We sell pool equipment under our own brand and have it made under contract. Our booster pump and supply-hose kit sell well, but we have no cleaner to go with them, so we need a pressure-side pool cleaner that drives itself about the pool and collects debris on board.

1. Volume: 100,000 a year.
2. Supply: water only, with no electricity in the pool. Our pump delivers 40 L/min at 2.2 bar at the cleaner, and never more than 2.6 bar.
3. Connection: the plain end of our soft PVC hose, 12 mm bore and 16 mm outside. Floats, swivels and the back-up valve are already in the hose kit.
4. Travel: at least 12 m/min on the floor. It should climb the walls too.
5. Debris: leaves and seed pods up to 35 mm across and 8 mm thick must reach the container without jamming. It holds 0.5 kg of wet debris, which must not fall back when the pump stops.
6. Fine dirt that it can't collect must be stirred up for the pool's filter.
7. It stays upright on the floor, and rights itself when dropped in.
8. Size without trailing hoses: at most 500 mm long, 240 mm wide and 620 mm high, container included.
9. Mass: at most 3.2 kg dry, including anything it trails but not our supply hose.
10. Handling: owners haul it out by the hose (100 N), carry it by whatever upper part offers a grip (35 N), and lean on its top (100 N).
11. Environment: chlorinated water, sand and strong sun. It must drain when lifted out.
12. Service: the container is emptied without tools. Tyres, or whatever it runs on, are changed with a screwdriver.
13. Cost: 75 US dollars ex works, packed, at full volume.

The designer's answer:

Everything has to come from 40 L/min of water: travel, suction, stirring and some help on walls. I give each its own jet. The turbine and thrust jets are 4 mm, two suction jets 3.5 mm and the tail jet 2.5 mm, 49 mm² in all. At 40 L/min the mean jet speed is 13.5 m/s, which needs 0.9 bar at the orifices. That leaves 1.3 bar for bends, barbs and hoses.

**Where three wheels can stand**

Three wheels touch any floor without suspension; four would need it. A turbine on a cross shaft drives one wheel on each side. Turbines like several hundred rpm and the wheels need about 30. A gearbox with small wheels would do it, but it adds shafts and a case to keep sand out of. Instead each wheel carries a 172-tooth internal ring of module 0.8, and ten teeth are hobbed straight into each end of the 10 mm shaft. That is 17.2 to 1 in one stage, and it sets the wheel size at 160 mm.

The shaft meets the rear of the right front wheel's ring and the front of the left wheel's ring; both rings are internal, so both turn the same way. The left wheel thus stands two centre distances, 129.8 mm, behind the front one. Side by side, the two would share the shaft just as well, but the vacuum tube stands 30 mm behind the middle of the right wheelbase, on the centreline. With the left wheel level with the front one, the support triangle there would begin at the middle of the wheelbase, and the tube would stand outside it. Set back, the left wheel puts the tube well inside. The body becomes a trapezoid, long on the right.

The turbine jet carries 0.17 kg/s and pushes with 0.17 × 13.5 = 2.3 N at 28 mm, or 0.064 N m stalled. At 516 rpm the paddles run away from the jet at 1.5 m/s, which leaves 0.057 N m. The wheels then turn at 30 rpm and, on tyres of 160.6 mm fitted, cover 15 m/min. If one wheel jams, its mesh sees the whole 0.064 / 0.004 = 16 N. The ring's teeth are 1.75 mm high, 1.9 mm thick at the root and in mesh over 6.4 mm, so they see 16 × 1.75 × 6 / (6.4 × 1.9²) = 7 MPa, little for acetal.

The right rear wheel needs drive too. A belt or gear train would sit in the sand, so a sprung idler presses up against both right tyres and passes the drive on by friction. Its spring gives about 0.8 N/mm × 13 mm = 10 N. The contact lines lie only 15.6 degrees from level, so that wedges into about 20 N on each tyre. Driving forward drags the idler deeper between the tyres, so if the rear wheel jams, the turbine may stall before the idler slips.

**Lifting leaves without a rotor**

An impeller would wind up hair and leaves. Two jets at the tube's wall, leaning inward 10 degrees, drag water upward and leave 41 mm clear between them. The mouth is 70 mm wide and 10 mm above the floor. Firing up, the jets press the cleaner down with 0.26 kg/s × 13.5 m/s = 3.5 N, which the tyres need.

Debris rises through a column in the mesh bag and falls over a seam into a pocket behind. The pocket holds 0.27 L below the seam's top, about 0.5 kg of wet sand, and it stays there when the pump stops. A plain sack over the tube would drop it back down the throat.

The thrust jet points backward from a ball that is set by hand within 12 degrees. The tail, a fluted hose with wear rings, whips under its own 0.9 N jet and stirs up fine dirt; a thumb screw throttles it.

Under water the cleaner weighs an estimated 4.2 N without its tail. I make the pipes of PVC, because a lighter plastic would take weight off the rear wheel, which carries only about 0.2 N before suction. A sealed HDPE float, high up behind the mast, gives about 1.7 N to keep the cleaner upright, and slides 12 mm for trim.

**Holding the water's own push**

The feed mast plugs into an elbow with an O-ring, so it can go in after the top shell. At 2.6 bar a 17.2 mm socket pushes the mast up with 60 N, and the 14.2 mm one below pushes the distributor down with 41 N. Cementing both would hold them, but the cleaner could never be opened. Instead the mast is screwed to the vacuum tube through a web, and the load returns through the tube's flange, the deck and the distributor's ears. Gussets flank the tube's rear screws, and ribs under the deck join its bosses to the distributor's. I estimate 8 MPa in flange and deck from the water alone. A 100 N haul on the hose at the same time raises the flange's to 8 × 160 / 60 = 21 MPa.

**What the price asks for**

At 100,000 a year moulds pay, so nearly every rigid piece is injection moulded. One wheel serves all three places, though the rear one never uses its teeth. The two geared axles are alike, as are the bearing blocks and suction jets. Frame and base are ABS, and the top shell is polycarbonate. Wheels, axles and turbine are acetal, which runs wet without grease; tyres are TPU. The shaft is stainless 316, turned and hobbed, and the axle plates are stamped from the same steel. Ten bought ball bearings have acetal races and stainless balls and run flooded, so there are no shaft seals. The body floods, and only the float must keep water out. Four 8 mm holes drain the base.

Mouldings scatter, so the front and left axle blocks are pushed against stops on the frame, which set the meshes. Their slots let worn teeth be set deeper.

**Putting it together**

The vacuum tube is screwed to the frame and its jets are cemented into notches. The shaft goes in complete with turbine and bearings, then its cover and shield, the distributor, the elbow and three short hoses tied on barbs. The geared wheels follow, then the base with the idler on its swing axle. The rear axle goes on last of the wheels and is slid forward until its tyre touches the idler. Thrust nozzle, top shell, mast, supply hose, float, tail and bag complete it.

The bag comes off by two buttons and the tab that hangs it on the hose, and opens by a zip. One slotted screw frees each wheel, and the tyre stretches off its rim.

**Against the brief**

- Volume: not shown. Mould cavities, cycle times and assembly hours have to be worked out for 100,000 a year, which takes 300,000 wheels.
- Supply: to be tested. All 40 L/min passes an 8.2 mm neck in the mast at 12.6 m/s. The distributor's gallery takes 17.8 L/min through 5.3 mm at about 13 m/s. Ahead of the jets the water is fastest there, which may starve the thrust jet and rear suction jet. The losses on that path must be summed before release, and the gallery widened if they exceed the 1.3 bar to spare.
- Connection: met, with a 13 mm barb in the 12 mm bore, under a nut that slides over the 16 mm outside and bites 0.5 mm into the hose where the barb's ridges swell it.
- Travel: 15 m/min by calculation against 12. To be tested, since churning sets the turbine's speed.
- Walls: missed with a loaded bag. Empty, to be tested: the thrust jet lifts 2.3 N of the 4.2 N, and the tyres need a friction of 1.9 / 3.5 = 0.54 for the rest, and more for whatever weight of the tail hangs on them. On slick walls, or loaded, it climbs only the cove. A full bag adds (0.5 − 0.27) × 9.8 = 2.3 N under water, and the tyres would then need a friction of 4.2 / 3.5 = 1.2. More float would unload the rear wheel and more thrust would rob the other jets: will the buyer accept climbing with an empty bag only?
- Debris: missed in two points, fall-back and leaves. The size fits, with 41 mm clear and 10 mm under the base; lifting it without jamming is to be tested. Thicker hard pieces are pushed along. What has reached the pocket stays there, but anything still in the column drops back when the pump stops. A light flap in the bag's collar, lifted by the stream, must hold that back; it costs some suction and joins the jamming test. Its hinge and stiffness have to be worked out, so that it lets a 35 mm pod past and still shuts under what drops on it. The 0.5 kg is met for wet sand but missed for light leaves, which fill the bag sooner. For 0.5 kg of leaves the bag must grow on the side away from the supply hose as well as into the 68 mm of height left; a trial has to show how far. The model printed below has neither the flap nor the larger bag.
- Fine dirt, staying upright and righting: to be tested. A full bag's 2.3 N sits well above the float's 1.7 N of lift, so the balance has to be calculated for that case first, and float or bag moved if it tips.
- Size: met, at 434 mm with the float fully out, 204 mm and 552 mm, against 500, 240 and 620.
- Mass: met, 2.8 kg with its tail against 3.2.
- Handling loads: to be tested. The float's arm sees about 24 MPa at 35 N. Its sharp corner at the mast can double that, to about what PVC bears (45 to 50 MPa), so the corner needs a fillet, which isn't in the model yet.
- Environment: to be tested. Against the sun I order the plastics in UV-stabilised grades. The idler's spring is wound from stainless 316 wire, since chlorinated water is too hard on 304. Draining is met. The spring's cup and the top's screw well would keep a few millilitres, so the cup has a 4 mm hole in its floor, and the well a 3 mm slot at its edge, clear of the screw's head and the post below.
- Service: met, as buttons, tab and zip work by hand and each wheel's screw has a 1.6 mm slot for a screwdriver.
- Cost: not costed. Parts, moulds, assembly and packing must be priced against the 75 dollars before release. The single gear stage, shared mouldings, flooded bearings and lack of electrics serve it.

design.py (build123d, millimetres) builds the pieces and their assembly, and ends with product, the parts list, where each made piece names the folder of its shop programs. Its other words: bodies: what moves as one, the first standing still; joins: how the copies of a body hold; joints: a tree, each at 0 in the pose drawn; holds_by: the pair that keeps a setting, or hand, or load; stops: copies that meet at the end of a range; couples: gears, screws, belts and cables; rolls: how it runs on the floor; springs: their two ends; order: each copy with the way it comes from, and how far; show: about six seconds of the product at work; comes_out: pulls right out; along: threaded on before the wire is fixed; flexes: a piece that bends as the hinge; in_place: wound, tied or threaded where it sits; yearly: how many are made in a year; spec: the ratings, loads, sizes and flows of such a product; drives: what moves each axis; tools: tool points with their payload. Part 1 of 3:

FILE: design.py
"""Water-driven three-wheel pool cleaner.

Sizes are in the cleaner's own axes: x forward, y to its left (the single wheel), z up. HEADING turns it to face -y.
"""

import functools
import math

from build123d import *

# The supply hose is drawn only as far as the collar that the bag hangs on, without its floats, swivels and back-up valve

# ---------------------------------------------------------------- general
HEADING = Rot(0, 0, -90)
WALL = 3.5
DRAFT = 1
CORE_DRAFT = 0.6
SHUT_OFF = 4  # the lean of notches and windows where the mould's halves shut on each other
ROOT_R, THIN_ROOT_R, RIB_ROOT_R = 1.7, 1.2, 0.8  # inside corners: half of a full wall, half of a thin one, and at a rib
SCREW_D, SCREW_PILOT, SCREW_CLEAR, BOSS_D = 4.8, 4, 5.3, 9.8  # 10-32 size, thread-forming
SMALL_D, SMALL_PILOT, SMALL_CLEAR, SMALL_BOSS_D = 3.5, 2.9, 3.9, 7.4  # 6-32 size, thread-forming
SHORT_SCREW, LONG_SCREW, SMALL_SCREW = 13, 22, 13
GLUE_PLAY = 0.1
SEAT_PLAY = 0.02  # the plastic bearings push in by hand and give with their moulded seats; shoulders hold them

# ---------------------------------------------------------------- wheels (own z: 0 at the tyre's outer face, positive outward)
TYRE_R, TYRE_W, TYRE_EDGE_R = 80, 26, 2.5
TYRE_LIP_R, TYRE_T, TREAD_T = 70.4, 2.6, 3.1
RIM_T, WEB_T, TYRE_STRETCH = 2.6, 3.3, 0.3  # the rim stretches the tyre by so much on the radius
TYRE_KEYS, TYRE_KEY = 6, (1.6, 8, 2)  # lugs in the tyre's channel carry the torque: count; height, width, depth
RIM_R = TYRE_R - TREAD_T + TYRE_STRETCH
FITTED_R = RIM_R + TREAD_T  # the tread of a tyre on its rim
AXLE_Z = TYRE_R
FRONT_X, REAR_X = 113, -113
WHEEL_Y = 102
REAR_WHEEL_TURN = 10
PETAL_H, PETAL_COUNT, PETAL_R = 0.7, 3, 56
LARGE_PETAL = [(21, 95), (19.5, 89), (21, 84), (36, 82), (50, 89), (56, 99), (56, 148), (38, 124)]  # radius, angle
SMALL_PETAL = [(31, 33), (31, 28), (34, 25), (43, 27), (51, 33), (56, 43), (56, 66), (42, 53)]
WEB_RING_R = 57
HUB_MOUTH_D, HUB_D, HUB_SHOULDER_D, HUB_END = 26, 30, 22, -25
WHEEL_BEARING = (12, 24, 6)  # size 6901
SHAFT_BEARING = (10, 22, 6)  # size 6900
OUTER_BEARING_FACE, INNER_BEARING_FACE = -7.8, -19
JOURNAL_END = -7.5  # the wheel screw tightens on the journal and leaves the bearings free
WASHER_D, WASHER_T = 16, 1.5
WHEEL_SCREW_D, WHEEL_SCREW_L, WHEEL_SCREW_HEAD_D, WHEEL_PITCH = 8, 22, 23, 1.25  # M8
TAP_DRILL_M8, TAP_DRILL_DEPTH, TAP_DEPTH, WHEEL_SCREW_NECK = 6.8, 25, 22.5, 4.5  # both threads are cut after moulding

# ---------------------------------------------------------------- gearing, 17.2 to 1
MODULE, PRESSURE_ANGLE, SHIFT, BACKLASH = 0.8, 20, 0.25, 0.3
PINION_TEETH, RING_TEETH = 10, 172
RING_TIP_R, RING_ROOT_R, RING_BACK_R, RING_FACE = 68.45, 70.2, 72, 8
MESH_DEPTH = 0.1  # deeper than the standard centres: the teeth then work 0.3 either way, and stops on the frame set them
CENTRES = MODULE * (RING_TEETH - PINION_TEETH) / 2 + MESH_DEPTH
SHAFT_X = FRONT_X - CENTRES
LEFT_X = SHAFT_X - CENTRES
SHAFT_D, SHAFT_END, PINION_FACE, END_CHAMFER, CENTRE_DEPTH = 10, 85, 9, 0.5, 2
NECK_D, NECK_L = 6.2, 11  # run-out for the hob

# ---------------------------------------------------------------- idler and swing axle
IDLER_R, IDLER_RIBS, IDLER_RIB_DEPTH = 37, 84, 0.3
IDLER_FACE, IDLER_W, IDLER_PETAL_R = -1, 24, 33
IDLER_X = (FRONT_X + REAR_X) / 2
IDLER_Z = AXLE_Z - math.sqrt((FITTED_R + IDLER_R) ** 2 - (FRONT_X - IDLER_X) ** 2)
SWING_ARM, SWING_TRAVEL, ARM_T, ARM_RIB = 26, 9, 4, (2.4, 10)
PIVOT_X = IDLER_X - SWING_ARM
PIVOT_D, PIVOT_BORE, PIVOT_PLAY = 11, 6.6, 0.3
CRADLE_Y, CRADLE_L, CRADLE_SCREW_X = -49, 17, 11.5
SPRING_D, SPRING_WIRE, SPRING_COILS, SPRING_FREE, SPRING_Y = 10, 0.9, 10, 46, -56

# ---------------------------------------------------------------- axles
NECK_OF_AXLE_D, GUARD_D, GUARD_T = 14.6, 32, 2.2
BLOCK_L, BLOCK_H, BLOCK_W, BLOCK_FACE, BLOCK_TAIL = 31, 10, 13, -34.4, 8
AXLE_SCREW_X, AXLE_SLOT = 9, 1.6
AXLE_STOP = (2.6, 10, 5)  # thickness, width, height
AXLE_SCREW_Y = WHEEL_Y + BLOCK_FACE - BLOCK_W / 2
PLATE_T, LOCK_WASHER_T = 1.2, 1.2

# ---------------------------------------------------------------- body: a trapezoid in plan, (x at the right side, x at the left side)
RIM_Z, HALF_WIDTH = 94, 72
FRONT, REAR = (143, 77), (-174, -66)
CORNER_R = (10, 6)
SIDE_LEAN = (10, 3)
LIP_T, LIP_H = 1.4, 2.2
FLOOR_Z, BASE_DRAFT, BILGE_R = 10, 1.5, 4.5
BOW, STERN = (93, 114.5, 106), (58, 63, 60)  # centre inward of the rim, its height, radius
NOTCH_W, GUARD_NOTCH_W = 20.4, 36.4  # at their floors
MOUTH_D, THROAT_D = 70, 57
DRAIN_D, CUP_DRAIN_D, DRAINS = 8, 4, [(-85, -15), (-58, -58), (20, -20), (20, -54)]  # the base empties as it is lifted out
# top shell: y, crown height, fullness in front and behind, depth of the waist beside the vacuum tube
DECK_ROWS = [(-78, 152, 3.2, 4, 22), (-58, 152, 3.1, 3.8, 18), (-36, 143, 2.8, 2.8, 10), (-8, 133, 2.5, 2.5, 0), (20, 129, 2.4, 2.5, 0), (46, 130, 2.7, 2.5, 0), (78, 133, 3.4, 2.5, 0)]
WAIST_L = 42
# collar and nose: z, radius about the vacuum tube, x and y of the tip, radius of the tip
NOSE_ROWS = [(100, 51, 100, 10, 9), (114, 49, 98, 10, 9), (128, 46.5, 88, 8, 10), (142, 44.5, 66, 5, 13), (154, 43, 44, 2, 16), (161, 42, 28, 0, 18), (165, 40.5, 16, 0, 20)]
# hump beside the mast: z, distance inside the rear edge, right and left side
HUMP_ROWS = [(100, 5, -42, 40), (113, 5.5, -41, 39), (127, 8, -39, 37), (140, 14, -37, 35), (150, 22, -35, 33), (158, 33, -32, 30), (162, 44, -27, 25)]
BLEND_R, INNER_BLEND_R = 5, 6
TUBE_HOLE_D, MAST_HOLE_D, WEB_SLOT_W = 74.4, 21, 24
TOP_SCREW, TOP_POST_Z, WELL_D = (25, 0), 114, 10.6

# ---------------------------------------------------------------- frame
DECK_Z = AXLE_Z - BLOCK_H / 2
UNDER_Z = DECK_Z - WALL
FRAME_INSET, SKIRT_Z, SKIRT_T, FRAME_RIB_T = 4.6, 64, 2.4, 1.8
BASE_SCREWS, PILOT_H, PILOT_PLAY, PILOT_LEAD = [(-80, -40), (24, 22)], 3, 0.1, 0.8
PILOT_SLOT = 1  # the front cup and its screw hole are so much longer, along the line between the two
DISTRIBUTOR_SCREWS, EAR_Z = [(-87, 14), (-84, -24)], (50, 62)
TROUGH_R = 7.5
DECK_HOLE_D, DECK_HOLE_LEAD = 64.2, 1
PILLOW_D, PILLOW_Y, PILLOW_SCREW_X, EAR_T = 28, (54, 64.6), 19.5, 2.5
BEARING_Y = 60  # the bearing is trapped between its block's lip and the end of the trough
PILLOW_MID = sum(PILLOW_Y) / 2
PILLOW_L, FENCE_T, FENCE_W, FENCE_PLAY = 50, 1.8, 6, 0.03

# ---------------------------------------------------------------- turbine
TURBINE_Y, TURBINE_R, TURBINE_W, DRUM_R, PADDLES = -38, 33, 20, 22, 12
TURBINE_HUB_D, TURBINE_HUB_L = 17, 21
CASE_R, CASE_HALF, CASE_T, CASE_CORNER_R = 35.5, 12.4, 3, 1.5
COVER_SCREWS = [(SHAFT_X - 45, TURBINE_Y), (SHAFT_X + 45, TURBINE_Y), (SHAFT_X + 22, TURBINE_Y + 22)]
NOZZLE_X, NOZZLE_Z, NOZZLE_D, NOZZLE_L = SHAFT_X + 28, 109, 4, 3.5
ELBOW_Z, ELBOW_D, ELBOW_BORE = 126, 9.6, 6.2
TURBINE_BARB_ROOT, KNURL_L = 8, 16
SLEEVE_D, SLEEVE_BORE, END_PLAY = 13, 10.4, 0.5
SHIELD_R, SHIELD_T, SHIELD_Y, SHIELD_SCREWS = 10, 2.4, (-25, 50), [(SHAFT_X - 16, 38), (SHAFT_X + 16, 38)]

# ---------------------------------------------------------------- vacuum tube and bag collar
TUBE_X, TUBE_FOOT, TUBE_TOP, SOCKET_Z = -30, 49, 253, 219
TUBE_OUTSIDE = [(31.5, TUBE_FOOT), (33, 160), (36.3, 214), (35.8, 214.6), (36.6, 215.6), (36.6, 217.4), (36.1, 218), (36.9, 218.8), (36.9, TUBE_TOP)]
TUBE_BORE = [(THROAT_D / 2, TUBE_FOOT), (30, 160), (33.2, SOCKET_Z), (34.2, SOCKET_Z), (34.6, TUBE_TOP)]
TUBE_SCREW_X, TUBE_SCREW_Y = 20, 37.5
TUBE_SCREWS = [(TUBE_X + way * TUBE_SCREW_X, side * TUBE_SCREW_Y) for side in (-1, 1) for way in (-1, 1)]
# The water pushes the mast up, and the tube's two rear screws hold it down. A gusset stands on each side of them, on a tail of the flange
GUSSET_T, GUSSET_OFFSET, GUSSET_END, GUSSET_SLOPE, FLANGE_TAIL = 2.8, 6.5, 40.5, 55, 3
LATCH_Z, LATCH_SIZE = 192, (22, 18)
LATCH_ARM_W, LATCH_ROOT, LATCH_SLIT, LATCH_RAMP, LATCH_CATCH = 23, 238, 2, 6, 2  # about 10 N presses a button free
COLLAR_TOP, NECK_R = 272, 33
WEB_Z, WEB_T_MAST, WEB_BOSS_L, WEB_SCREWS = (164, 216), 3.5, 11, [(-74, 173), (-74, 208)]

# ---------------------------------------------------------------- feed mast, float and water circuit
MAST_X, MAST_D, MAST_FOOT, MAST_TOP = -97, 17, 92, 268
MAST_BORE, MAST_MOUTH, MAST_JOINT = 12.4, 9.8, 218  # the two core pins meet at that height
FEED_HOSE_D, FEED_HOSE_BORE = 16, 12
FEED_BARB_D, FEED_BARB_CREST, FEED_BARB_STEP, FEED_BARB_TOP = 13, 14, 5, 295  # for hose of 12 mm bore
# The nut's 16.5 core slides along the hose, and bites 0.5 into it where the ridges swell it to 17.5.
HOSE_THREAD_D, HOSE_PITCH = 18, 1.5  # M18 x 1.5
HOSE_NUT_Z, HOSE_NUT_H, HOSE_NUT_D, NUT_SKIRT_D, NUT_SKIRT_H, NUT_LEAD, NUT_RIBS = 282, 22, 24, 22, 8, 3.5, 12
FLOAT_Z, FLOAT_D, FLOAT_L, FLOAT_FRONT, FLOAT_FULLNESS = 244, 64, 110, -121, 2.3
FLOAT_WALL = 4.4  # it trims the lift to 1.7 N, so that the rear wheel stays down under water
FLOAT_ARM_D, FLOAT_ARM_BORE, FLOAT_ARM_END, FLOAT_SOCKET, FLOAT_VENT_X = 10.8, 6, -152, 33.5, -114
# The float is set 13 to 25 mm behind the mast. A bead in its socket snaps over a barb on the arm with 35 N, and holds 200 N
FLOAT_SET, FLOAT_TIP_D, FLOAT_BARB_D, FLOAT_SOCKET_D, FLOAT_BEAD_D = (-2.5, 9.5), 11, 11.3, 11.56, 11
FLOAT_BEAD = (7, 7.5)  # its crest and back, from the float's front
FLOAT_LEAD, FLOAT_LEAD_R = 15, 1.5  # the O-ring's lead-in to ISO 3601-2: a cone from the mouth, rounded into the bead's crest
OUTLET_Z, OUTLET_D, OUTLET_END = 200, 13, -121
TAIL_SCREW_X, TAIL_SCREW_D, TAIL_SCREW_L, TAIL_SCREW_OPEN, TAIL_BOSS_Y, TAIL_THREAD_END = -113, 6, 18, 2.5, -15, 2.5  # M6
TAIL_SCREW_HEAD, TAIL_SCREW_KNURL = (10, 7), 20
BARB_D, BARB_CREST, BARB_L, BARB_BORE = 8.4, 9, 15, 5.6  # for hose of 8 mm bore
HOSE_D, HOSE_BORE, CLAMP_AT, CLAMP_GRIP = 11, 8, 3, 0.3  # a clamp is pulled so far into its hose, behind the barb's ridges
ELBOW_TOP, ELBOW_SOCKET_D, ELBOW_BARB_Z, ELBOW_BARB_ROOT, ELBOW_TURN = 102, 21, 85, 13, -68  # the mast plugs in here once the top is on
SPIGOT_D, SPIGOT_Z, SPIGOT_PLAY, KEY_W = 14, 62, 0.2, 3
O_RING_CORD, GROOVE_W, GROOVE_DEPTH, O_RING_UP = 1.5, 2.2, 1.1, 4  # 20 % squeeze
GALLERY_Z, GALLERY_END, GALLERY_BORE, BRANCH_BORE, THRUST_BORE = 54, -29, 6.1, 5.2, 5.6
BRANCH_X, BRANCH_LEG, BRANCH_SOCKET, BRANCH_ROOT = -74, 13, 7, 6
THRUST_AT, BALL_D, THRUST_SCREW_Y, THRUST_L, THRUST_GAP, THRUST_PLATE_T = (-116, -21.5, GALLERY_Z), 13, 13.5, 34, 0.6, 3
BALL_FLAT = 0.5  # the ball's gate is sunk so far, clear of its seat and of the O-ring's track
THRUST_SEAT = 4.65  # depth of the O-ring's recess, for 20 % squeeze
THRUST_ORIFICE_D, JET_ORIFICE_D, TAIL_ORIFICE_D = 4, 3.5, 2.5
# the suction jets face each other across the tube's foot, and leave 41 mm clear; x is from the tube's axis
JET_TURN, JET_X, JET_ROOT, JET_RISE, JET_LEAN, JET_TIP_D = 52, 26, 33, 12, 10, 6.4
JET_FLAT, JET_NOTCH_W, JET_NOTCH_H, JET_FLANGE_W, JET_FLANGE_H = 30.6, 10.4, 15, 15, 18
JET_LIP_X, JET_LIP_W = (26.1, 27.7), 13
JET_LOOP_Y, JET_BEND_R = (-58, 61), 14

# ---------------------------------------------------------------- bag: outline in x, z
BAG_TURN = 13  # its pocket hangs to the right of the feed hose
BAG = Location((TUBE_X, 0, 0), (0, 0, BAG_TURN)) * Pos(-TUBE_X, 0, 0)
CLOTH_T, BAND_T, BAND_TOP, HEM_H, BINDING_W = 0.8, 1, 298, 9, 6
BAG_FRONT = [(11, 299), (10, 334), (6, 376), (-3, 423), (-15, 467), (-31, 505), (-50, 531), (-72, 545), (-97, 550), (-140, 551), (-183, 551)]
BAG_REAR = [(-183, 551), (-189, 507), (-187, 439), (-182, 370), (-177, 319)]
BAG_BOTTOM = [(-177, 319), (-153, 321), (-124, 320), (-98, 311), (-80, 303), (-68, 299)]
# Rising column and pocket: z, rear x, front x, half thickness.
# A seam parts them up to z 417; debris goes over it, and 0.27 L (0.5 kg of wet sand) lies below its top.
COLUMN_ROWS = [(BAND_TOP, TUBE_X - NECK_R, TUBE_X + NECK_R, NECK_R), (320, -64, 3, 33), (346, -65, 1, 33), (373, -67, -2, 33), (402, -72, -7, 32), (432, -84, -14, 31), (462, -98, -22, 29), (490, -113, -33, 25),
               (514, -127, -48, 18), (529, -138, -69, 10), (537, -140, -106, 2)]
POCKET_ROWS = [(329, -150, -84, 3), (337, -160, -75, 15), (354, -163, -73, 24), (378, -165, -75, 26), (404, -167, -81, 24), (432, -169, -80, 23), (462, -170, -64, 24), (495, -171, -62, 22), (524, -169, -80, 14), (542, -162, -104, 4)]
VALLEY_R = 2.5
ZIP_IN, ZIP_Z, ZIP_TAPE, ZIP_COIL_D, ZIP_SLIT = 11, (328, 543), (9, 0.5), 4, 0.4  # on the right side, so far inside the rear edge
ZIP_STOPS, ZIP_PULL_UP = (0.01, 0.99), 0.045  # stops and slider as shares of the way up
# The tab on the top seam is bent over to the feed hose, and buttons on the peg of the tie collar.
TIE_X, TIE_Y, TIE_Z, PEG_Y = -125, 35, 543, 18
FEED_BEND, FEED_RUN = (316, 50), [(-97, 356, 60), (TIE_X, 480, 120), (TIE_X, TIE_Z, 0)]  # z and radius above the nut; then x, z, radius beside the bag
TAB_T, TAB_FOOT, TAB_W, TAB_EYE = 1.6, (30, 7.5), 12, (7, 4.6)
TIE_D, TIE_BORE, TIE_H, TIE_LEAD, TIE_ARM = 22, 15.2, 12, 1.5, (8, 3.5)
PEG_D, PEG_HEAD = 4.2, (6, 3)

# ---------------------------------------------------------------- tail: corners of its run (x, y, z, bend radius)
TAIL_D, TAIL_FLUTES, FLUTE_R, FLUTE_DEPTH = 12.7, 12, 0.8, 0.3
TAIL_SWEEP = 12
RING_D, RING_BORE, RING_W = 31, 13.2, 8
SLEEVE_L, TAIL_SLEEVE_D, COLLAR_GRIP_D, RING_ROOM = 24, 17.4, 12, 9
SCRUBBER_D, SCRUBBER_L, SCRUBBER_BORE, SCRUBBER_CUP = 48, 62, 15, 3.2  # the hose runs through it, and its cupped end lies on the last ring
NOZZLE_HEAD = 3.5
TAIL_RUN = [(OUTLET_END, 0, OUTLET_Z, 0), (-181, 0, OUTLET_Z, 70), (-226, 0, 122, 50), (-270, 16, 44, 18), (-203, -102, 49, 30), (-303, -121, 7, 16), (-327, -103, 22, 16),
            (-376, -24, 19, 60), (-404, 78, 16, 50), (-260, 250, 16, 30), (-314, 285, 16, 30), (-575, 2, 16, 28), (-573, -113, 31, 0)]
RING_PLACES = [(2, 33), (4, 71), (6, 55), (8, 110), (10, 95), (10, 209), (10, 342), (11, 56)]  # stretch, distance from its first corner


# ================================================================ features
def tan(degrees):
    return math.tan(math.radians(degrees))


def polar(radius, degrees):
    return radius * math.cos(math.radians(degrees)), radius * math.sin(math.radians(degrees))


def facing(point, way):
    """The place at a point whose z looks along a way."""
    return Plane(point, z_dir=way).location


def turned(outline, place=Location(), mode=Mode.ADD):
    """Revolves an outline of (radius, z) about the z axis of a place; a third number rounds that corner."""
    with BuildSketch(Plane.XZ) as section:
        with BuildLine():
            Polyline([p[:2] for p in outline], close=True)
        make_face()
        for r, z, radius in (p for p in outline if len(p) == 3):
            fillet(section.vertices().sort_by_distance((r, z, 0))[0], radius)
    solid = place * revolve(section.sketch, Axis.Z, mode=Mode.PRIVATE)
    if mode != Mode.PRIVATE:
        add(solid, mode=mode)
    return solid


def rod(d, start, end, draft=0.0, mode=Mode.ADD):
    """A round of diameter d at start that narrows by its draft toward end."""
    run = Vector(end) - Vector(start)
    return turned([(0, 0), (d / 2, 0), (d / 2 - run.length * tan(draft), run.length), (0, run.length)], facing(start, run), mode)


def post(d, spot, z0, z1, draft=DRAFT, mode=Mode.ADD):
    """An upright boss or cored hole, of diameter d at z0."""
    return rod(d, (*spot, z0), (*spot, z1), draft, mode)


def pad(length, width, spot, z0, z1, radius=0.0, turn=0.0, draft=DRAFT, place=Location(), mode=Mode.ADD):
    """A drafted block or rib, of full size at z0."""
    with BuildSketch(Plane(place).offset(z0)) as foot:
        with Locations(spot):
            RectangleRounded(length, width, radius, turn) if radius else Rectangle(length, width, turn)
    way = Plane(place).z_dir * math.copysign(1, z1 - z0)
    return extrude(foot.sketch, abs(z1 - z0), dir=way, taper=draft, mode=mode)


def rib(thickness, start, end, z0, z1):
    """An upright drafted rib between two spots."""
    middle = tuple((a + b) / 2 for a, b in zip(start, end))
    return pad(math.dist(start, end), thickness, middle, z0, z1, turn=math.degrees(math.atan2(end[1] - start[1], end[0] - start[0])))


def oblong(d, travel, spot, turn, z0, z1, draft=DRAFT, mode=Mode.SUBTRACT):
    """An upright slot, d wide at z0 and longer than that by its travel."""
    with BuildSketch(Plane.XY.offset(z0)) as mouth:
        with Locations(spot):
            SlotCenterToCenter(travel, d, turn)
    return extrude(mouth.sketch, abs(z1 - z0), dir=(0, 0, math.copysign(1, z1 - z0)), taper=draft, mode=mode)


def creases(solid, forms):
    """The edges where forms that were joined run into each other."""
    own = [edge for form in forms for edge in form.edges()]
    return ShapeList(edge for edge in solid.edges() if min(other.distance_to(edge @ 0.5) for other in own) > 0.001)


def barb(root, way):
    """A hose barb with two ridges."""
    r, crest, step = BARB_D / 2, BARB_CREST / 2, BARB_L / 3
    turned([(0, -1), (r, -1), (r, step), (crest, step), (r, 2 * step), (crest, 2 * step), (r - 0.4, BARB_L), (0, BARB_L)], facing(root, way))


def spigot(d, z):
    """The outline of a pipe's lower end, with its lead-in and the groove of its O-ring."""
    r, root, low, high = d / 2, d / 2 - GROOVE_DEPTH, z + O_RING_UP - GROOVE_W / 2, z + O_RING_UP + GROOVE_W / 2
    return [(0, z), (r - 0.5, z), (r, z + 0.8), (r, low - 0.05), (root, low), (root, high), (r, high + 0.05)]


def run_through(corners):
    """A hose's centre line through corners (x, y, z, bend radius)."""
    with BuildLine() as line:
        FilletPolyline([c[:3] for c in corners], radius=[c[3] for c in corners[1:-1]])
    return line.wire()


def edge_x(ends, y):
    """Where the slanted front or rear edge of the body lies at y."""
    return ends[0] + (ends[1] - ends[0]) * (y + HALF_WIDTH) / (2 * HALF_WIDTH)


def slant(ends):
    return math.hypot(1, (ends[1] - ends[0]) / (2 * HALF_WIDTH))


def plan(inset, z):
    """The body's rounded trapezoid, drawn in by inset."""
    with BuildSketch(Plane.XY.offset(z)) as sketch:
        y = HALF_WIDTH - inset
        Polygon(*[(edge_x(ends, side * y) + way * inset * slant(ends), side * y) for ends, way, side in ((REAR, 1, -1), (FRONT, -1, -1), (FRONT, -1, 1), (REAR, 1, 1))], align=None)
        right, left = sketch.vertices().group_by(Axis.Y)
        fillet(right, CORNER_R[0] - inset)
        fillet(sketch.vertices().group_by(Axis.Y)[-1], CORNER_R[1] - inset)
    return sketch.sketch


# ================================================================ top shell
def arch(y, crown, front_fullness, rear_fullness, waist, skin):
    """A lengthwise section of the deck, skin below its outside."""
    foot = RIM_Z - 8
    x0, x1 = edge_x(REAR, y) + skin * slant(REAR), edge_x(FRONT, y) - skin * slant(FRONT)
    flanks = []
    for way, n in ((1, front_fullness), (-1, rear_fullness)):
        rays = [polar(1, angle) for angle in (0, 8, 16, 25, 35, 45, 54, 63, 72, 81)]
        rays = [(c / (c**n + s**n) ** (1 / n), s / (c**n + s**n) ** (1 / n)) for c, s in rays]
        flanks.append([Vector((x0 + x1) / 2 + way * c * (x1 - x0) / 2, y, foot + s * (crown - skin - foot)) for c, s in rays])
    points = [*flanks[0], Vector((x0 + x1) / 2, y, crown - skin), *flanks[1][::-1]]
    points = [p - (0, 0, waist * math.exp(-(((p.X - TUBE_X) / WAIST_L) ** 2))) for p in points]
    return Face(Wire([Edge.make_spline(points, parameters=list(range(len(points)))), Edge.make_line(points[-1], points[0])]))


def teardrop(z, radius, tip_x, tip_y, tip_radius):
    """A level section of the collar and its nose."""
    toward = Vector(tip_x - TUBE_X, tip_y)
    centre = toward.length - tip_radius
    u, v = polar(1, math.degrees(math.acos((radius - tip_radius) / centre)))
    a, b = (radius * u, radius * v), (centre + tip_radius * u, tip_radius * v)
    with BuildSketch(Plane((TUBE_X, 0, z), x_dir=toward, z_dir=(0, 0, 1))) as sketch:
        with BuildLine():
            ThreePointArc(a, (-radius, 0), (a[0], -a[1]))
            Line((a[0], -a[1]), (b[0], -b[1]))
            ThreePointArc((b[0], -b[1]), (toward.length, 0), b)
            Line(b, a)
        make_face()
    return sketch.sketch


def hump_section(z, inset, y0, y1, radius):
    with BuildSketch(Plane.XY.offset(z)) as sketch:
        Polygon((edge_x(REAR, y0) + inset * slant(REAR), y0), (TUBE_X, y0), (TUBE_X, y1), (edge_x(REAR, y1) + inset * slant(REAR), y1), align=None)
        fillet(sketch.vertices().sort_by(Axis.X)[:2], radius)
    return sketch.sketch


@functools.cache
def shell_body(skin, blend=0):
    """The solid top, skin below its outside: deck, collar with nose, and hump."""
    d = 0.85 * skin
    with BuildPart() as deck:
        loft([arch(*row, skin) for row in DECK_ROWS])
        for way, lean in zip((-1, 1), SIDE_LEAN):
            split(bisect_by=Plane((0, way * (HALF_WIDTH - skin), RIM_Z), z_dir=(0, way, tan(lean))), keep=Keep.BOTTOM)
        for end, radius in zip((0, -1), CORNER_R):
            side = deck.faces().filter_by(GeomType.PLANE).sort_by(Axis.Y)[end]
            fillet(side.edges().sort_by(SortBy.LENGTH)[-1], radius - skin)
    with BuildPart() as nose:
        loft([teardrop(z - d, radius - d, x - d, y, tip_radius - d) for z, radius, x, y, tip_radius in NOSE_ROWS])
    with BuildPart() as hump:
        loft([hump_section(z - d, inset + d, y0 + d, y1 - d, 9 - d) for z, inset, y0, y1 in HUMP_ROWS])
    forms = [deck.part, nose.part, hump.part]
    with BuildPart() as body:
        add(forms)
        if blend:
            fillet(creases(body.part, forms), blend)
    return body.part


def top_well(skin, mode):
    """The sunk seat of the top's screw."""
    return post(WELL_D + 2 * skin, TOP_SCREW, TOP_POST_Z + EAR_T - skin, NOSE_ROWS[-1][0] + 10, -DRAFT, mode)


def top_openings(mode):
    """The keyhole for the vacuum tube, its web and the mast."""
    z0, z1 = RIM_Z + 14, NOSE_ROWS[-1][0] + 5
    return [post(TUBE_HOLE_D, (TUBE_X, 0), z0 + 30, z1, -DRAFT, mode), post(MAST_HOLE_D, (MAST_X, 0), z0, z1, -DRAFT, mode),
            pad(30, WEB_SLOT_W, (MAST_X + 19, 0), z0 + 30, z1, 3, draft=-DRAFT, mode=mode)]


def shell_rebate(mode):
    """It takes the base's lip."""
    return extrude(plan(WALL - LIP_T - 0.15, RIM_Z), LIP_H + 0.2, taper=SIDE_LEAN[0], mode=mode)


@functools.cache
def make_top_shell():
    with BuildPart() as room:
        add(shell_body(WALL, INNER_BLEND_R))
        top_well(EAR_T, Mode.SUBTRACT)
    with BuildPart() as part:
        add(shell_body(0, BLEND_R))
        split(bisect_by=Plane.XY.offset(RIM_Z), keep=Keep.TOP)
        add(room.part, mode=Mode.SUBTRACT)
        shell_rebate(Mode.SUBTRACT)
        top_openings(Mode.SUBTRACT)
        top_well(0, Mode.SUBTRACT)
        post(SCREW_CLEAR, TOP_SCREW, TOP_POST_Z - 1, TOP_POST_Z + WALL + 1, 0, Mode.SUBTRACT)
        pad(4.5, 3, (TOP_SCREW[0] + 7, TOP_SCREW[1]), TOP_POST_Z - 1, TOP_POST_Z + 6, draft=SHUT_OFF, mode=Mode.SUBTRACT)  # drains the well, beside the screw's head and the post
    return part.part


# ================================================================ base
def keel(a, b, arc, skin):
    """Rounds the hull's bottom along the rim's edge from a to b."""
    inward, height, radius = arc
    run = (Vector(b) - Vector(a)).normalized()
    across = Plane(Vector(a), x_dir=Vector(0, 0, 1).cross(run), z_dir=run)
    with BuildSketch(across) as waste:
        Polygon((-20, 0), (inward, 0), (inward, height), (-20, height), align=None)
        with Locations((inward, height)):
            Circle(radius - skin, mode=Mode.SUBTRACT)
    extrude(waste.sketch, 400, both=True, mode=Mode.SUBTRACT)


def sharp_edges(solid):
    """The edges where two faces meet at an angle."""
    def normals(edge):
        return [face.normal_at(edge @ 0.5) for face in solid.faces() if edge in face.edges()]
    return ShapeList(edge for edge in solid.edges() if Vector.get_angle(*normals(edge)) > 12)


@functools.cache
def hull(skin, bilge=0):
    """The solid base, skin inside its outside."""
    corners = [(FRONT[0], -HALF_WIDTH), (FRONT[1], HALF_WIDTH), (REAR[1], HALF_WIDTH), (REAR[0], -HALF_WIDTH)]
    with BuildPart() as part:
        extrude(plan(skin, RIM_Z), RIM_Z - FLOOR_Z - skin, dir=(0, 0, -1), taper=BASE_DRAFT)
        for a, b, arc in zip(corners, corners[1:], (BOW, STERN, STERN)):
            keel(a, b, arc, skin)
        if bilge:
            fillet(sharp_edges(part.part).filter_by_position(Axis.Z, 0, RIM_Z - 1), bilge)
    return part.part


def funnel(grow, mode):
    """The suction mouth, which narrows to the vacuum tube's throat."""
    rings = [(MOUTH_D / 2 + 1.5, FLOOR_Z - 3), (THROAT_D / 2 + 1, FLOOR_Z + 14), (THROAT_D / 2, TUBE_FOOT + (not grow))]
    return turned([(0, rings[0][1]), *[(r + grow, z) for r, z in rings], (0, rings[-1][1])], Location((TUBE_X, 0, 0)), mode)


def base_wells(skin, mode):
    """The sunk seats of the base's two screws."""
    return [post(WELL_D + 2 * skin, spot, SKIRT_Z - EAR_T + skin, FLOOR_Z - 3, -DRAFT, mode) for spot in BASE_SCREWS]


def base_pilots():
    """Cups on the two wells take the frame's bosses: the round one places the idler between the axles, the oblong one only squares the base."""
    rear, front = BASE_SCREWS
    line = math.degrees(math.atan2(front[1] - rear[1], front[0] - rear[0]))
    bore, top = BOSS_D + PILOT_PLAY - 2 * (UNDER_Z - SKIRT_Z) * tan(DRAFT), SKIRT_Z + PILOT_H
    for spot in BASE_SCREWS:
        post(WELL_D + 2 * EAR_T - 0.6, spot, SKIRT_Z, top)
    for d, z0, z1, draft in ((bore, SKIRT_Z, top, -DRAFT), (bore, top - PILOT_LEAD, top, -45), (SCREW_CLEAR, SKIRT_Z, SKIRT_Z - WALL, 0)):
        post(d, rear, z0, z1, draft, Mode.SUBTRACT)
        oblong(d, PILOT_SLOT, front, line, z0, z1, draft)


def spring_cup():
    floor = FLOOR_Z + WALL
    return post(SPRING_D + 5, (IDLER_X, SPRING_Y), floor + 14, floor - 1, -DRAFT, Mode.PRIVATE)


def base_notches(mode):
    """Notches in the side walls for the three axles and the shaft."""
    notches = [*[(x, -1, NOTCH_W) for x in (FRONT_X, REAR_X, SHAFT_X)], (SHAFT_X, 1, NOTCH_W), (LEFT_X, 1, GUARD_NOTCH_W)]
    return [pad(width, 10, (x, side * (HALF_WIDTH - 1.5)), UNDER_Z - 2, RIM_Z + 5, draft=-SHUT_OFF, mode=mode) for x, side, width in notches]


def thrust_window(mode):
    return pad(22, 38, (0, 0), -3, 50, 6, draft=-DRAFT, place=Plane(THRUST_AT, x_dir=(0, 0, 1), z_dir=(-1, 0, 0)).location, mode=mode)


def idler_slot(mode):
    """The swing axle's way through the wall; its floor is the lower stop."""
    bottom = IDLER_Z - SWING_ARM * math.sin(math.radians(SWING_TRAVEL)) - NECK_OF_AXLE_D / 2
    return pad(19, 30, (IDLER_X, bottom + 15), HALF_WIDTH - 6, HALF_WIDTH + 40, 4, draft=0, place=Plane.XZ.location, mode=mode)


@functools.cache
def make_base():
    floor = FLOOR_Z + WALL
    with BuildPart() as room:
        add(hull(WALL, BILGE_R - WALL))
        for forms, radius in (([funnel(2.8, Mode.PRIVATE)], ROOT_R), ([*base_wells(EAR_T, Mode.PRIVATE), spring_cup()], THIN_ROOT_R)):
            before = room.part
            add(forms, mode=Mode.SUBTRACT)
            fillet(creases(room.part, [before, *forms]), radius)
        # cradle of the swing axle
        for way in (-1, 1):
            pad(PIVOT_D + 8, 1.8, (PIVOT_X, CRADLE_Y + way * (CRADLE_L - 1.8) / 2), IDLER_Z, floor - 1, draft=-CORE_DRAFT, mode=Mode.SUBTRACT)
            post(SMALL_BOSS_D, (PIVOT_X + way * CRADLE_SCREW_X, CRADLE_Y), IDLER_Z, floor - 1, -CORE_DRAFT, Mode.SUBTRACT)
        pad(2 * CRADLE_SCREW_X - 5, 1.8, (PIVOT_X, CRADLE_Y), IDLER_Z - PIVOT_D, floor - 1, draft=-CORE_DRAFT, mode=Mode.SUBTRACT)
        pad(1.8, CRADLE_L - 2, (PIVOT_X, CRADLE_Y), IDLER_Z - PIVOT_D, floor - 1, draft=-CORE_DRAFT, mode=Mode.SUBTRACT)
    with BuildPart() as part:
        add(hull(0, BILGE_R))
        extrude(plan(WALL - LIP_T, RIM_Z), LIP_H, taper=SIDE_LEAN[0])  # lip
        extrude(plan(WALL, RIM_Z), LIP_H, mode=Mode.SUBTRACT)
        add(room.part, mode=Mode.SUBTRACT)
        funnel(0, Mode.SUBTRACT)
        base_wells(0, Mode.SUBTRACT)
        base_notches(Mode.SUBTRACT)
        thrust_window(Mode.SUBTRACT)
        idler_slot(Mode.SUBTRACT)
        base_pilots()
        for spot in DRAINS:
            post(DRAIN_D, spot, FLOOR_Z - 1, floor + 1, 0, Mode.SUBTRACT)
        rod(PIVOT_D + PIVOT_PLAY, (PIVOT_X, CRADLE_Y - CRADLE_L / 2 - 2, IDLER_Z), (PIVOT_X, CRADLE_Y + CRADLE_L / 2 + 2, IDLER_Z), mode=Mode.SUBTRACT)
        for way in (-1, 1):
            spot = (PIVOT_X + way * CRADLE_SCREW_X, CRADLE_Y)
            post(SMALL_PILOT, spot, IDLER_Z, IDLER_Z - SMALL_SCREW, CORE_DRAFT, Mode.SUBTRACT)
            post(SMALL_PILOT + 1.8, spot, FLOOR_Z, IDLER_Z - 15.5, DRAFT, Mode.SUBTRACT)
        post(SPRING_D + 0.5, (IDLER_X, SPRING_Y), floor, floor + 15, -DRAFT, Mode.SUBTRACT)
        post(CUP_DRAIN_D, (IDLER_X, SPRING_Y), FLOOR_Z - 1, floor + 1, 0, Mode.SUBTRACT)  # drains the cup, inside the spring
    return part.part


# ================================================================ frame and turbine case
def half_case(grow, way, mode):
    """The room in the upper (1) or lower (-1) half of the turbine's case, grown by its wall and drafted from the deck."""
    radius, half_width = CASE_R + grow, CASE_HALF + grow
    with BuildPart() as case:
        rod(2 * radius, (SHAFT_X, TURBINE_Y - 20, AXLE_Z), (SHAFT_X, TURBINE_Y + 20, AXLE_Z))
        split(bisect_by=Plane.XY.offset(AXLE_Z if way > 0 else DECK_Z), keep=Keep.TOP if way > 0 else Keep.BOTTOM)
        if way > 0:
            pad(2 * radius, 40, (SHAFT_X, TURBINE_Y), AXLE_Z, DECK_Z, draft=-DRAFT)
        pad(100, 2 * half_width, (SHAFT_X, TURBINE_Y), DECK_Z, DECK_Z + way * 50, mode=Mode.INTERSECT)
        cheeks = case.faces().sort_by(Axis.Y)
        fillet([edge for cheek in (cheeks[0], cheeks[-1]) for edge in cheek.edges() if abs(edge.center().Z - DECK_Z) > 0.1], CASE_CORNER_R + grow)
    if mode != Mode.PRIVATE:
        add(case.part, mode=mode)
    return case.part


def tunnel(radius, y0, y1, mode):
    """An arch over the shaft, standing on the deck with leaning flanks."""
    half, rise = polar(radius, SHUT_OFF)
    z = AXLE_Z + rise
    foot = half + (z - DECK_Z) * tan(SHUT_OFF)
    with BuildSketch(Plane.XZ.offset(-y0)) as section:
        with BuildLine():
            ThreePointArc((SHAFT_X - half, z), (SHAFT_X, AXLE_Z + radius), (SHAFT_X + half, z))
            Polyline((SHAFT_X + half, z), (SHAFT_X + foot, DECK_Z), (SHAFT_X - foot, DECK_Z), (SHAFT_X - half, z))
        make_face()
    return extrude(section.sketch, y1 - y0, dir=(0, 1, 0), mode=mode)


def frame_exhaust(mode):
    """The spent water leaves the turbine's well here."""
    return pad(22, 17, (SHAFT_X, TURBINE_Y), AXLE_Z - CASE_R - 5, AXLE_Z - CASE_R + 5, 3, draft=-SHUT_OFF, mode=mode)


def tube_lead_in(mode):
    """The chamfer on the vacuum tube's hole, which clears the root of its flange."""
    return post(DECK_HOLE_D, (TUBE_X, 0), DECK_Z - DECK_HOLE_LEAD, DECK_Z, -45, mode)


AXLES = [(FRONT_X, -1), (REAR_X, -1), (LEFT_X, 1)]
AXLE_SCREWS = [(x + way * AXLE_SCREW_X, side * AXLE_SCREW_Y) for x, side in AXLES for way in (-1, 1)]
PILLOW_SCREWS = [(SHAFT_X + way * PILLOW_SCREW_X, side * PILLOW_MID) for side in (-1, 1) for way in (-1, 1)]
DECK_BOSSES = AXLE_SCREWS + PILLOW_SCREWS + TUBE_SCREWS + COVER_SCREWS + SHIELD_SCREWS + BASE_SCREWS
FRAME_RIBS = [((-119, -48), 60, 0), ((-24, 50), 88, 0), ((-28, -56), 64, 0), ((10, -2), 100, 90), ((78, 4), 46, 90), ((92, -14), 24, 0)]  # middle, length, turn
# on each side a rib ties the distributor's boss to the vacuum tube's two, against the water that pushes them apart
TIE_RIBS = [run for ear, (rear, front) in zip(DISTRIBUTOR_SCREWS, (TUBE_SCREWS[2:], TUBE_SCREWS[:2])) for run in ((ear, rear), (rear, front))]
AXLE_RIB_ENDS = (-12, None, -26, -26, 38, 38)  # the y to which a rib runs inward from each axle screw; the front skirt serves for one


def frame_pilots(mode):
    return [post(SCREW_PILOT, spot, EAR_Z[1], AXLE_Z - EAR_T, CORE_DRAFT, mode) for spot in DECK_BOSSES + DISTRIBUTOR_SCREWS]


@functools.cache
def make_frame():
    edge_y = HALF_WIDTH - FRAME_INSET
    with BuildPart() as part:
        extrude(plan(FRAME_INSET, DECK_Z), DECK_Z - SKIRT_Z, dir=(0, 0, -1), taper=BASE_DRAFT)
        with BuildSketch(Plane.XY.offset(UNDER_Z)) as pan:
            add(plan(FRAME_INSET, 0))
            offset(amount=-SKIRT_T, kind=Kind.INTERSECTION)
        extrude(pan.sketch, 10, dir=(0, 0, -1), taper=-DRAFT, mode=Mode.SUBTRACT)
        for spot, length, turn in FRAME_RIBS:
            pad(length, FRAME_RIB_T, spot, UNDER_Z, SKIRT_Z, turn=turn)
        for start, end in TIE_RIBS:
            rib(FRAME_RIB_T, start, end, UNDER_Z, SKIRT_Z)
        for (x, y), end in zip(AXLE_SCREWS, AXLE_RIB_ENDS):
            if end:
                pad(2, abs(end - y), (x, (y + end) / 2), UNDER_Z, SKIRT_Z)
        # bosses
        for spot in DECK_BOSSES:
            post(BOSS_D, spot, UNDER_Z, SKIRT_Z)
        for spot in DISTRIBUTOR_SCREWS:
            post(BOSS_D, spot, UNDER_Z, EAR_Z[1])
        for spot in PILLOW_SCREWS:
            post(BOSS_D, spot, DECK_Z, AXLE_Z - EAR_T)
        post(BOSS_D + 1.2, TOP_SCREW, DECK_Z, TOP_POST_Z)
        post(6, TOP_SCREW, UNDER_Z, TOP_POST_Z - SHORT_SCREW - EAR_T, mode=Mode.SUBTRACT)
        post(SCREW_PILOT, TOP_SCREW, TOP_POST_Z, TOP_POST_Z - SHORT_SCREW, CORE_DRAFT, Mode.SUBTRACT)
        # ribs that square the axle blocks
        for x, side in AXLES:
            pad(BLOCK_L - 8, 2, (x, side * (AXLE_SCREW_Y - BLOCK_W / 2 - 1.1)), DECK_Z, DECK_Z + 3)
        # stops that set the two meshes and take the teeth's thrust; the slots in the blocks let worn teeth be set deeper
        thickness, width, height = AXLE_STOP
        for x, side in AXLES[::2]:
            reach = (BLOCK_L + thickness) / 2 - BLOCK_H / 2 * tan(DRAFT)
            pad(thickness, width, (x + math.copysign(reach, SHAFT_X - x), side * AXLE_SCREW_Y), DECK_Z, DECK_Z + height)
        # fences that hold the bearing blocks by the ends of their ears
        for x, y in PILLOW_SCREWS:
            way, end = math.copysign(1, x - SHAFT_X), PILLOW_L / 2 + FENCE_PLAY
            pad(2 * FENCE_T, FENCE_W, (SHAFT_X + way * end, y), AXLE_Z - EAR_T, DECK_Z, draft=-DRAFT)
            pad(FENCE_T, FENCE_W, (SHAFT_X + way * (end + FENCE_T / 2), y), AXLE_Z - EAR_T, AXLE_Z, draft=2)
        # turbine well with its exhaust, and the shaft's trough
        half_case(CASE_T, -1, Mode.ADD)
        with BuildPart() as trough:
            rod(2 * (TROUGH_R + CASE_T), (SHAFT_X, 1 - edge_y, AXLE_Z), (SHAFT_X, edge_y - 1, AXLE_Z))
            split(bisect_by=Plane.XY.offset(DECK_Z), keep=Keep.BOTTOM)
        half_case(0, -1, Mode.SUBTRACT)
        rod(2 * TROUGH_R, (SHAFT_X, -HALF_WIDTH, AXLE_Z), (SHAFT_X, HALF_WIDTH, AXLE_Z), mode=Mode.SUBTRACT)
        frame_exhaust(Mode.SUBTRACT)
        for side in (-1, 1):
            pad(PILLOW_D - 0.6, PILLOW_Y[1] - PILLOW_Y[0] + 0.5, (SHAFT_X, side * PILLOW_MID), DECK_Z, SKIRT_Z - 1, draft=-CORE_DRAFT, mode=Mode.SUBTRACT)
        # openings and screw holes
        post(DECK_HOLE_D, (TUBE_X, 0), DECK_Z, SKIRT_Z, 0, Mode.SUBTRACT)
        tube_lead_in(Mode.SUBTRACT)
        post(SPIGOT_D + 0.6, (MAST_X, 0), DECK_Z, UNDER_Z, 0, Mode.SUBTRACT)
        pad(4, KEY_W + 0.5, (-SPIGOT_D / 2 - 0.5, 0), DECK_Z, UNDER_Z, draft=0, place=Location((MAST_X, 0, 0), (0, 0, ELBOW_TURN)), mode=Mode.SUBTRACT)
        frame_pilots(Mode.SUBTRACT)
    return part.part


def cover_notches(mode):
    return [tunnel(TROUGH_R, TURBINE_Y - CASE_HALF - 5, TURBINE_Y, mode), tunnel(SHIELD_R + 0.3, TURBINE_Y, TURBINE_Y + CASE_HALF + 5, mode)]

@functools.cache
def make_turbine_cover():
    """Its nozzle, under the elbow's socket, fires down at the front paddles."""
    nozzle = (NOZZLE_X, TURBINE_Y)
    with BuildPart() as part:
        half_case(CASE_T, 1, Mode.ADD)
        post(ELBOW_D + 5, nozzle, NOZZLE_Z + 9, AXLE_Z + 10, -DRAFT)
        with BuildSketch(Plane.XY.offset(DECK_Z)):
            with Locations((SHAFT_X, TURBINE_Y)):
                SlotCenterToCenter(COVER_SCREWS[1][0] - COVER_SCREWS[0][0], 12)
            with Locations((COVER_SCREWS[2][0], COVER_SCREWS[2][1] - 6)):
                SlotCenterToCenter(12, 12, 90)
            with Locations(*COVER_SCREWS):
                Circle(SCREW_CLEAR / 2, mode=Mode.SUBTRACT)
        extrude(amount=EAR_T)
        half_case(0, 1, Mode.SUBTRACT)
        cover_notches(Mode.SUBTRACT)
        post(ELBOW_D + GLUE_PLAY, nozzle, NOZZLE_Z, NOZZLE_Z + 10, -CORE_DRAFT, Mode.SUBTRACT)
        turned([(0, 0), (ELBOW_BORE / 2 + 0.2, 0), (NOZZLE_D / 2, 0.8 - NOZZLE_L), (NOZZLE_D / 2, -NOZZLE_L), (0, -NOZZLE_L)], Location((*nozzle, NOZZLE_Z)), Mode.SUBTRACT)
        post(ELBOW_D - 1.6, nozzle, NOZZLE_Z - NOZZLE_L, AXLE_Z + 10, -DRAFT, Mode.SUBTRACT)
    return part.part


@functools.cache
def make_shaft_shield():
    """Its plain end tucks under the turbine cover."""
    with BuildPart() as part:
        tunnel(SHIELD_R, *SHIELD_Y, Mode.ADD)
        pad(3 * SHIELD_R, SHIELD_Y[1] - SHIELD_Y[0], (SHAFT_X, sum(SHIELD_Y) / 2), DECK_Z, AXLE_Z + 2 * SHIELD_R, mode=Mode.INTERSECT)
        with BuildSketch(Plane.XY.offset(DECK_Z)):
            with Locations((SHAFT_X, SHIELD_SCREWS[0][1])):
                RectangleRounded(SHIELD_SCREWS[1][0] - SHIELD_SCREWS[0][0] + 12, 16, 5)
            with Locations(*SHIELD_SCREWS):
                Circle(SCREW_CLEAR / 2, mode=Mode.SUBTRACT)
        extrude(amount=EAR_T)
        tunnel(SHIELD_R - SHIELD_T, *SHIELD_Y, Mode.SUBTRACT)
    return part.part


@functools.cache
def make_bearing_block():
    """z runs outward along the shaft from the bearing's outer face, y is up."""
    back, front = PILLOW_Y[0] - BEARING_Y, PILLOW_Y[1] - BEARING_Y
    seat = (SHAFT_BEARING[1] + SEAT_PLAY) / 2
    with BuildPart() as part:
        rod(PILLOW_D, (0, 0, back), (0, 0, front))
        with Locations((0, -EAR_T / 2, (back + front) / 2)):
            Box(PILLOW_L, EAR_T, front - back)
        turned([(0, back), (seat + 0.5, back), (seat, back + 0.8), (seat, 0), (seat - 1.5, 0), (seat - 1.5, front), (0, front)], mode=Mode.SUBTRACT)
        for way in (-1, 1):
            rod(SCREW_CLEAR, (way * PILLOW_SCREW_X, 1, (back + front) / 2), (way * PILLOW_SCREW_X, -4, (back + front) / 2), mode=Mode.SUBTRACT)
    return part.part


# ================================================================ drive shaft and turbine
def involute(angle):
    return math.tan(angle) - angle


def half_tooth(teeth, radius, play=0.0):
    """Half the angle of an outside tooth, or of an inside gap, at a radius."""
    pitch_r, angle = MODULE * teeth / 2, math.radians(PRESSURE_ANGLE)
    thickness = MODULE * (math.pi / 2 + 2 * SHIFT * math.tan(angle)) + play
    return math.degrees(thickness / (2 * pitch_r) + involute(angle) - involute(math.acos(min(1, pitch_r * math.cos(angle) / radius))))


def pinion_gap():
    """One gap between the shaft's teeth, centred half a pitch from x."""
    pitch, root = 360 / PINION_TEETH, MODULE * (PINION_TEETH / 2 - 1.25 + SHIFT)
    radii = [root, 3.8, 4.2, 4.6, SHAFT_D / 2 + 0.1]
    with BuildSketch() as gap:
        with BuildLine():
            near = Spline([polar(r, half_tooth(PINION_TEETH, r)) for r in radii])
            far = Spline([polar(r, pitch - half_tooth(PINION_TEETH, r)) for r in radii])
            Line(near @ 0, far @ 0)
            Polyline(near @ 1, polar(SHAFT_D, pitch / 2), far @ 1)
        make_face()
    return gap.sketch


@functools.cache
def make_drive_shaft():
    """z runs along it toward the left wheel."""
    r, neck, teeth_from = SHAFT_D / 2, NECK_D / 2, SHAFT_END - PINION_FACE
    c = END_CHAMFER
    half = [(r, teeth_from - NECK_L - c), (r - c, teeth_from - NECK_L), (neck, teeth_from - NECK_L), (neck, teeth_from), (r, teeth_from), (r, SHAFT_END - c), (r - c, SHAFT_END), (0, SHAFT_END)]
    with BuildPart() as part:
        turned([*[(x, -z) for x, z in half[::-1]], *half])
        turned([(0, -SHAFT_END), (CENTRE_DEPTH * tan(30), -SHAFT_END), (0, CENTRE_DEPTH - SHAFT_END)], mode=Mode.SUBTRACT)
        for start in (-SHAFT_END, teeth_from):
            with BuildSketch(Plane.XY.offset(start)):
                with PolarLocations(0, PINION_TEETH):
                    add(pinion_gap())
            extrude(amount=PINION_FACE, mode=Mode.SUBTRACT)
    return part.part


@functools.cache
def make_turbine():
    """Moulded onto the shaft's knurl."""
    half, lean = TURBINE_W / 2, TURBINE_W / 2 * tan(DRAFT)
    with BuildPart() as part:
        hub, bore = TURBINE_HUB_D / 2, SHAFT_D / 2
        turned([(bore, 0), (DRUM_R, 0), (DRUM_R - lean, half), (DRUM_R - 2.6 + lean, half), (DRUM_R - 2.6, 1.3, 0.8), (hub, 1.3, 0.8), (hub - lean, TURBINE_HUB_L / 2), (bore, TURBINE_HUB_L / 2)])
        for k in range(PADDLES):
            pad(TURBINE_R - DRUM_R + 1, 2.4, polar((TURBINE_R + DRUM_R - 1) / 2, k * 360 / PADDLES), 0, half, turn=k * 360 / PADDLES)
        mirror(about=Plane.XY)
    return part.part


SLEEVES = [(-BEARING_Y + SHAFT_BEARING[2] + END_PLAY, TURBINE_Y - TURBINE_HUB_L / 2), (TURBINE_Y + TURBINE_HUB_L / 2, BEARING_Y - SHAFT_BEARING[2] - END_PLAY)]


def shaft_tube(y0, y1):
    with BuildPart() as part:
        with BuildSketch():
            Circle(SLEEVE_D / 2)
            Circle(SLEEVE_BORE / 2, mode=Mode.SUBTRACT)
        extrude(amount=y1 - y0)
    return part.part


def make_short_shaft_tube():
    return shaft_tube(*SLEEVES[0])


def make_long_shaft_tube():
    return shaft_tube(*SLEEVES[1])


# ================================================================ wheels
def hub(face):
    """The hub that wheels and idler share, with a bearing seat from each side."""
    seat, mouth, shoulder = (WHEEL_BEARING[1] + SEAT_PLAY) / 2, HUB_MOUTH_D / 2, HUB_SHOULDER_D / 2
    outer_floor = OUTER_BEARING_FACE - WHEEL_BEARING[2]
    root, web = HUB_D / 2 + 1.2, face - WEB_T
    turned([(0, face - 1), (root + 2, face - 1), (root + 2, web), (root, web, ROOT_R), (root, OUTER_BEARING_FACE), (HUB_D / 2, OUTER_BEARING_FACE - 2), (HUB_D / 2 - 0.3, HUB_END), (0, HUB_END)])
    turned([(0, face), (mouth + 0.3, face), (mouth, OUTER_BEARING_FACE + 1.2), (seat, OUTER_BEARING_FACE), (seat, outer_floor), (shoulder, outer_floor), (shoulder + 0.1, INNER_BEARING_FACE),
            (seat, INNER_BEARING_FACE), (seat, HUB_END + 0.5), (seat + 0.4, HUB_END), (0, HUB_END)], mode=Mode.SUBTRACT)


def petals(face, inner, outer):
    """Three large and three small raised petals, between two radii."""
    with BuildSketch() as pair:
        for petal in (LARGE_PETAL, SMALL_PETAL):
            points = [polar(inner + (r - 20) * (outer - inner) / (PETAL_R - 20), angle) for r, angle in petal]
            with BuildLine():
                ThreePointArc(points[:3])
                Spline(points[2:6])
                RadiusArc(points[5], points[6], -outer)
                ThreePointArc(points[6], points[7], points[0])
            make_face()
    with BuildSketch(Plane.XY.offset(face)) as all_six:
        with PolarLocations(0, PETAL_COUNT):
            add(pair.sketch)
    extrude(all_six.sketch, PETAL_H, dir=(0, 0, 1))


def tyre_keys(play, mode):
    """The lugs in the corner of the tyre's channel, or their pockets in the wheel's edge."""
    height, width, depth = TYRE_KEY
    for angle in range(0, 360, 360 // TYRE_KEYS):
        pad(2 * (height + play), width + 2 * play, polar(TYRE_R - TREAD_T, angle), -TYRE_T, -TYRE_T - depth - play, turn=angle, mode=mode)


@functools.cache
def make_wheel():
    face, back = -TYRE_T, TYRE_T - TYRE_W
    web, lean = face - WEB_T, (TYRE_W - 2 * TYRE_T) * tan(CORE_DRAFT)
    with BuildPart() as part:
        turned([(0, face), (RIM_R - lean, face, 0.8), (RIM_R, back), (RIM_R - RIM_T, back), (RIM_R - RIM_T - lean, web, 0.6), (RING_BACK_R + lean, web, 0.6), (RING_BACK_R, back),
                (RING_TIP_R, back), (RING_TIP_R, back + RING_FACE), (RING_TIP_R - 0.1, web, 0.8),
                (WEB_RING_R + 1, web, RIB_ROOT_R), (WEB_RING_R + 0.8, web - 2.5), (WEB_RING_R - 0.8, web - 2.5), (WEB_RING_R - 1, web, RIB_ROOT_R), (0, web)])
        hub(face)
        petals(face, 20, PETAL_R)
        tyre_keys(0.1, Mode.SUBTRACT)
        tip, root = half_tooth(RING_TEETH, RING_TIP_R, BACKLASH), half_tooth(RING_TEETH, RING_ROOT_R, BACKLASH)
        gap = [(RING_TIP_R, -tip), (RING_ROOT_R, -root), (RING_ROOT_R, root), (RING_TIP_R, tip)]
        with BuildSketch(Plane.XY.offset(back)):
            Polygon(*[polar(r, k * 360 / RING_TEETH + angle) for k in range(RING_TEETH) for r, angle in gap], align=None)
            Circle(RING_TIP_R - 2, mode=Mode.SUBTRACT)
        extrude(amount=RING_FACE, mode=Mode.SUBTRACT)
    return part.part


@functools.cache
def make_tyre():
    lean = (TYRE_W - 2 * TYRE_T) * tan(CORE_DRAFT)
    with BuildPart() as part:
        turned([(TYRE_LIP_R, 0, 1), (TYRE_R, 0, TYRE_EDGE_R), (TYRE_R, -TYRE_W, TYRE_EDGE_R), (TYRE_LIP_R, -TYRE_W, 1), (TYRE_LIP_R, TYRE_T - TYRE_W),
                (TYRE_R - TREAD_T, TYRE_T - TYRE_W), (TYRE_R - TREAD_T - lean, -TYRE_T), (TYRE_LIP_R, -TYRE_T)])
        tyre_keys(0, Mode.ADD)
    return part.part


def ribbed(radius, z):
    """A section of the idler's tread."""
    pitch = 360 / IDLER_RIBS
    with BuildSketch(Plane.XY.offset(z)) as sketch:
        Polygon(*[polar(radius - depth, (k + turn) * pitch) for k in range(IDLER_RIBS) for depth, turn in ((0, 0), (IDLER_RIB_DEPTH, 0.5))], align=None)
    return sketch.sketch


@functools.cache
def make_idler():
    back, web, inside = IDLER_FACE - IDLER_W, IDLER_FACE - WEB_T, IDLER_R - 3.6
    with BuildPart() as part:
        loft([ribbed(IDLER_R - 0.1, IDLER_FACE - 1.5), ribbed(IDLER_R + 0.3, back)], ruled=True)
        turned([(0, IDLER_FACE), (IDLER_R - 0.9, IDLER_FACE, 1), (IDLER_R - 0.8, IDLER_FACE - 1.5), (0, IDLER_FACE - 1.5)])
        turned([(0, web), (inside, web, ROOT_R), (inside + 0.5, back), (0, back)], mode=Mode.SUBTRACT)
        hub(IDLER_FACE)
        petals(IDLER_FACE, 16.5, IDLER_PETAL_R)
    return part.part


@functools.cache
def make_wheel_screw():
    r, head = WHEEL_SCREW_D / 2, WHEEL_SCREW_HEAD_D / 2
    with BuildPart() as part:
        with BuildSketch(Plane.XZ):
            with BuildLine():
                Polyline((head, 2), (head, 0), (r - 0.8, 0), (r - 0.8, -WHEEL_SCREW_NECK), (r, -WHEEL_SCREW_NECK - 0.8), (r, 0.8 - WHEEL_SCREW_L), (r - 0.8, -WHEEL_SCREW_L), (1.7, -WHEEL_SCREW_L), (1.5, 0.5), (0, 0.5), (0, 4.4))
                TangentArc((0, 4.4), (head, 2), tangent=(1, 0))
            make_face()
        revolve(axis=Axis.Z)
        pad(11, 1.6, (0, 0), 2.6, 5, draft=-2, mode=Mode.SUBTRACT)
    return part.part


def make_wheel_washer():
    with BuildPart() as part:
        Cylinder(WASHER_D / 2, WASHER_T, align=(Align.CENTER, Align.CENTER, Align.MIN))
        Hole(WHEEL_SCREW_D / 2 + 0.2)
    return part.part
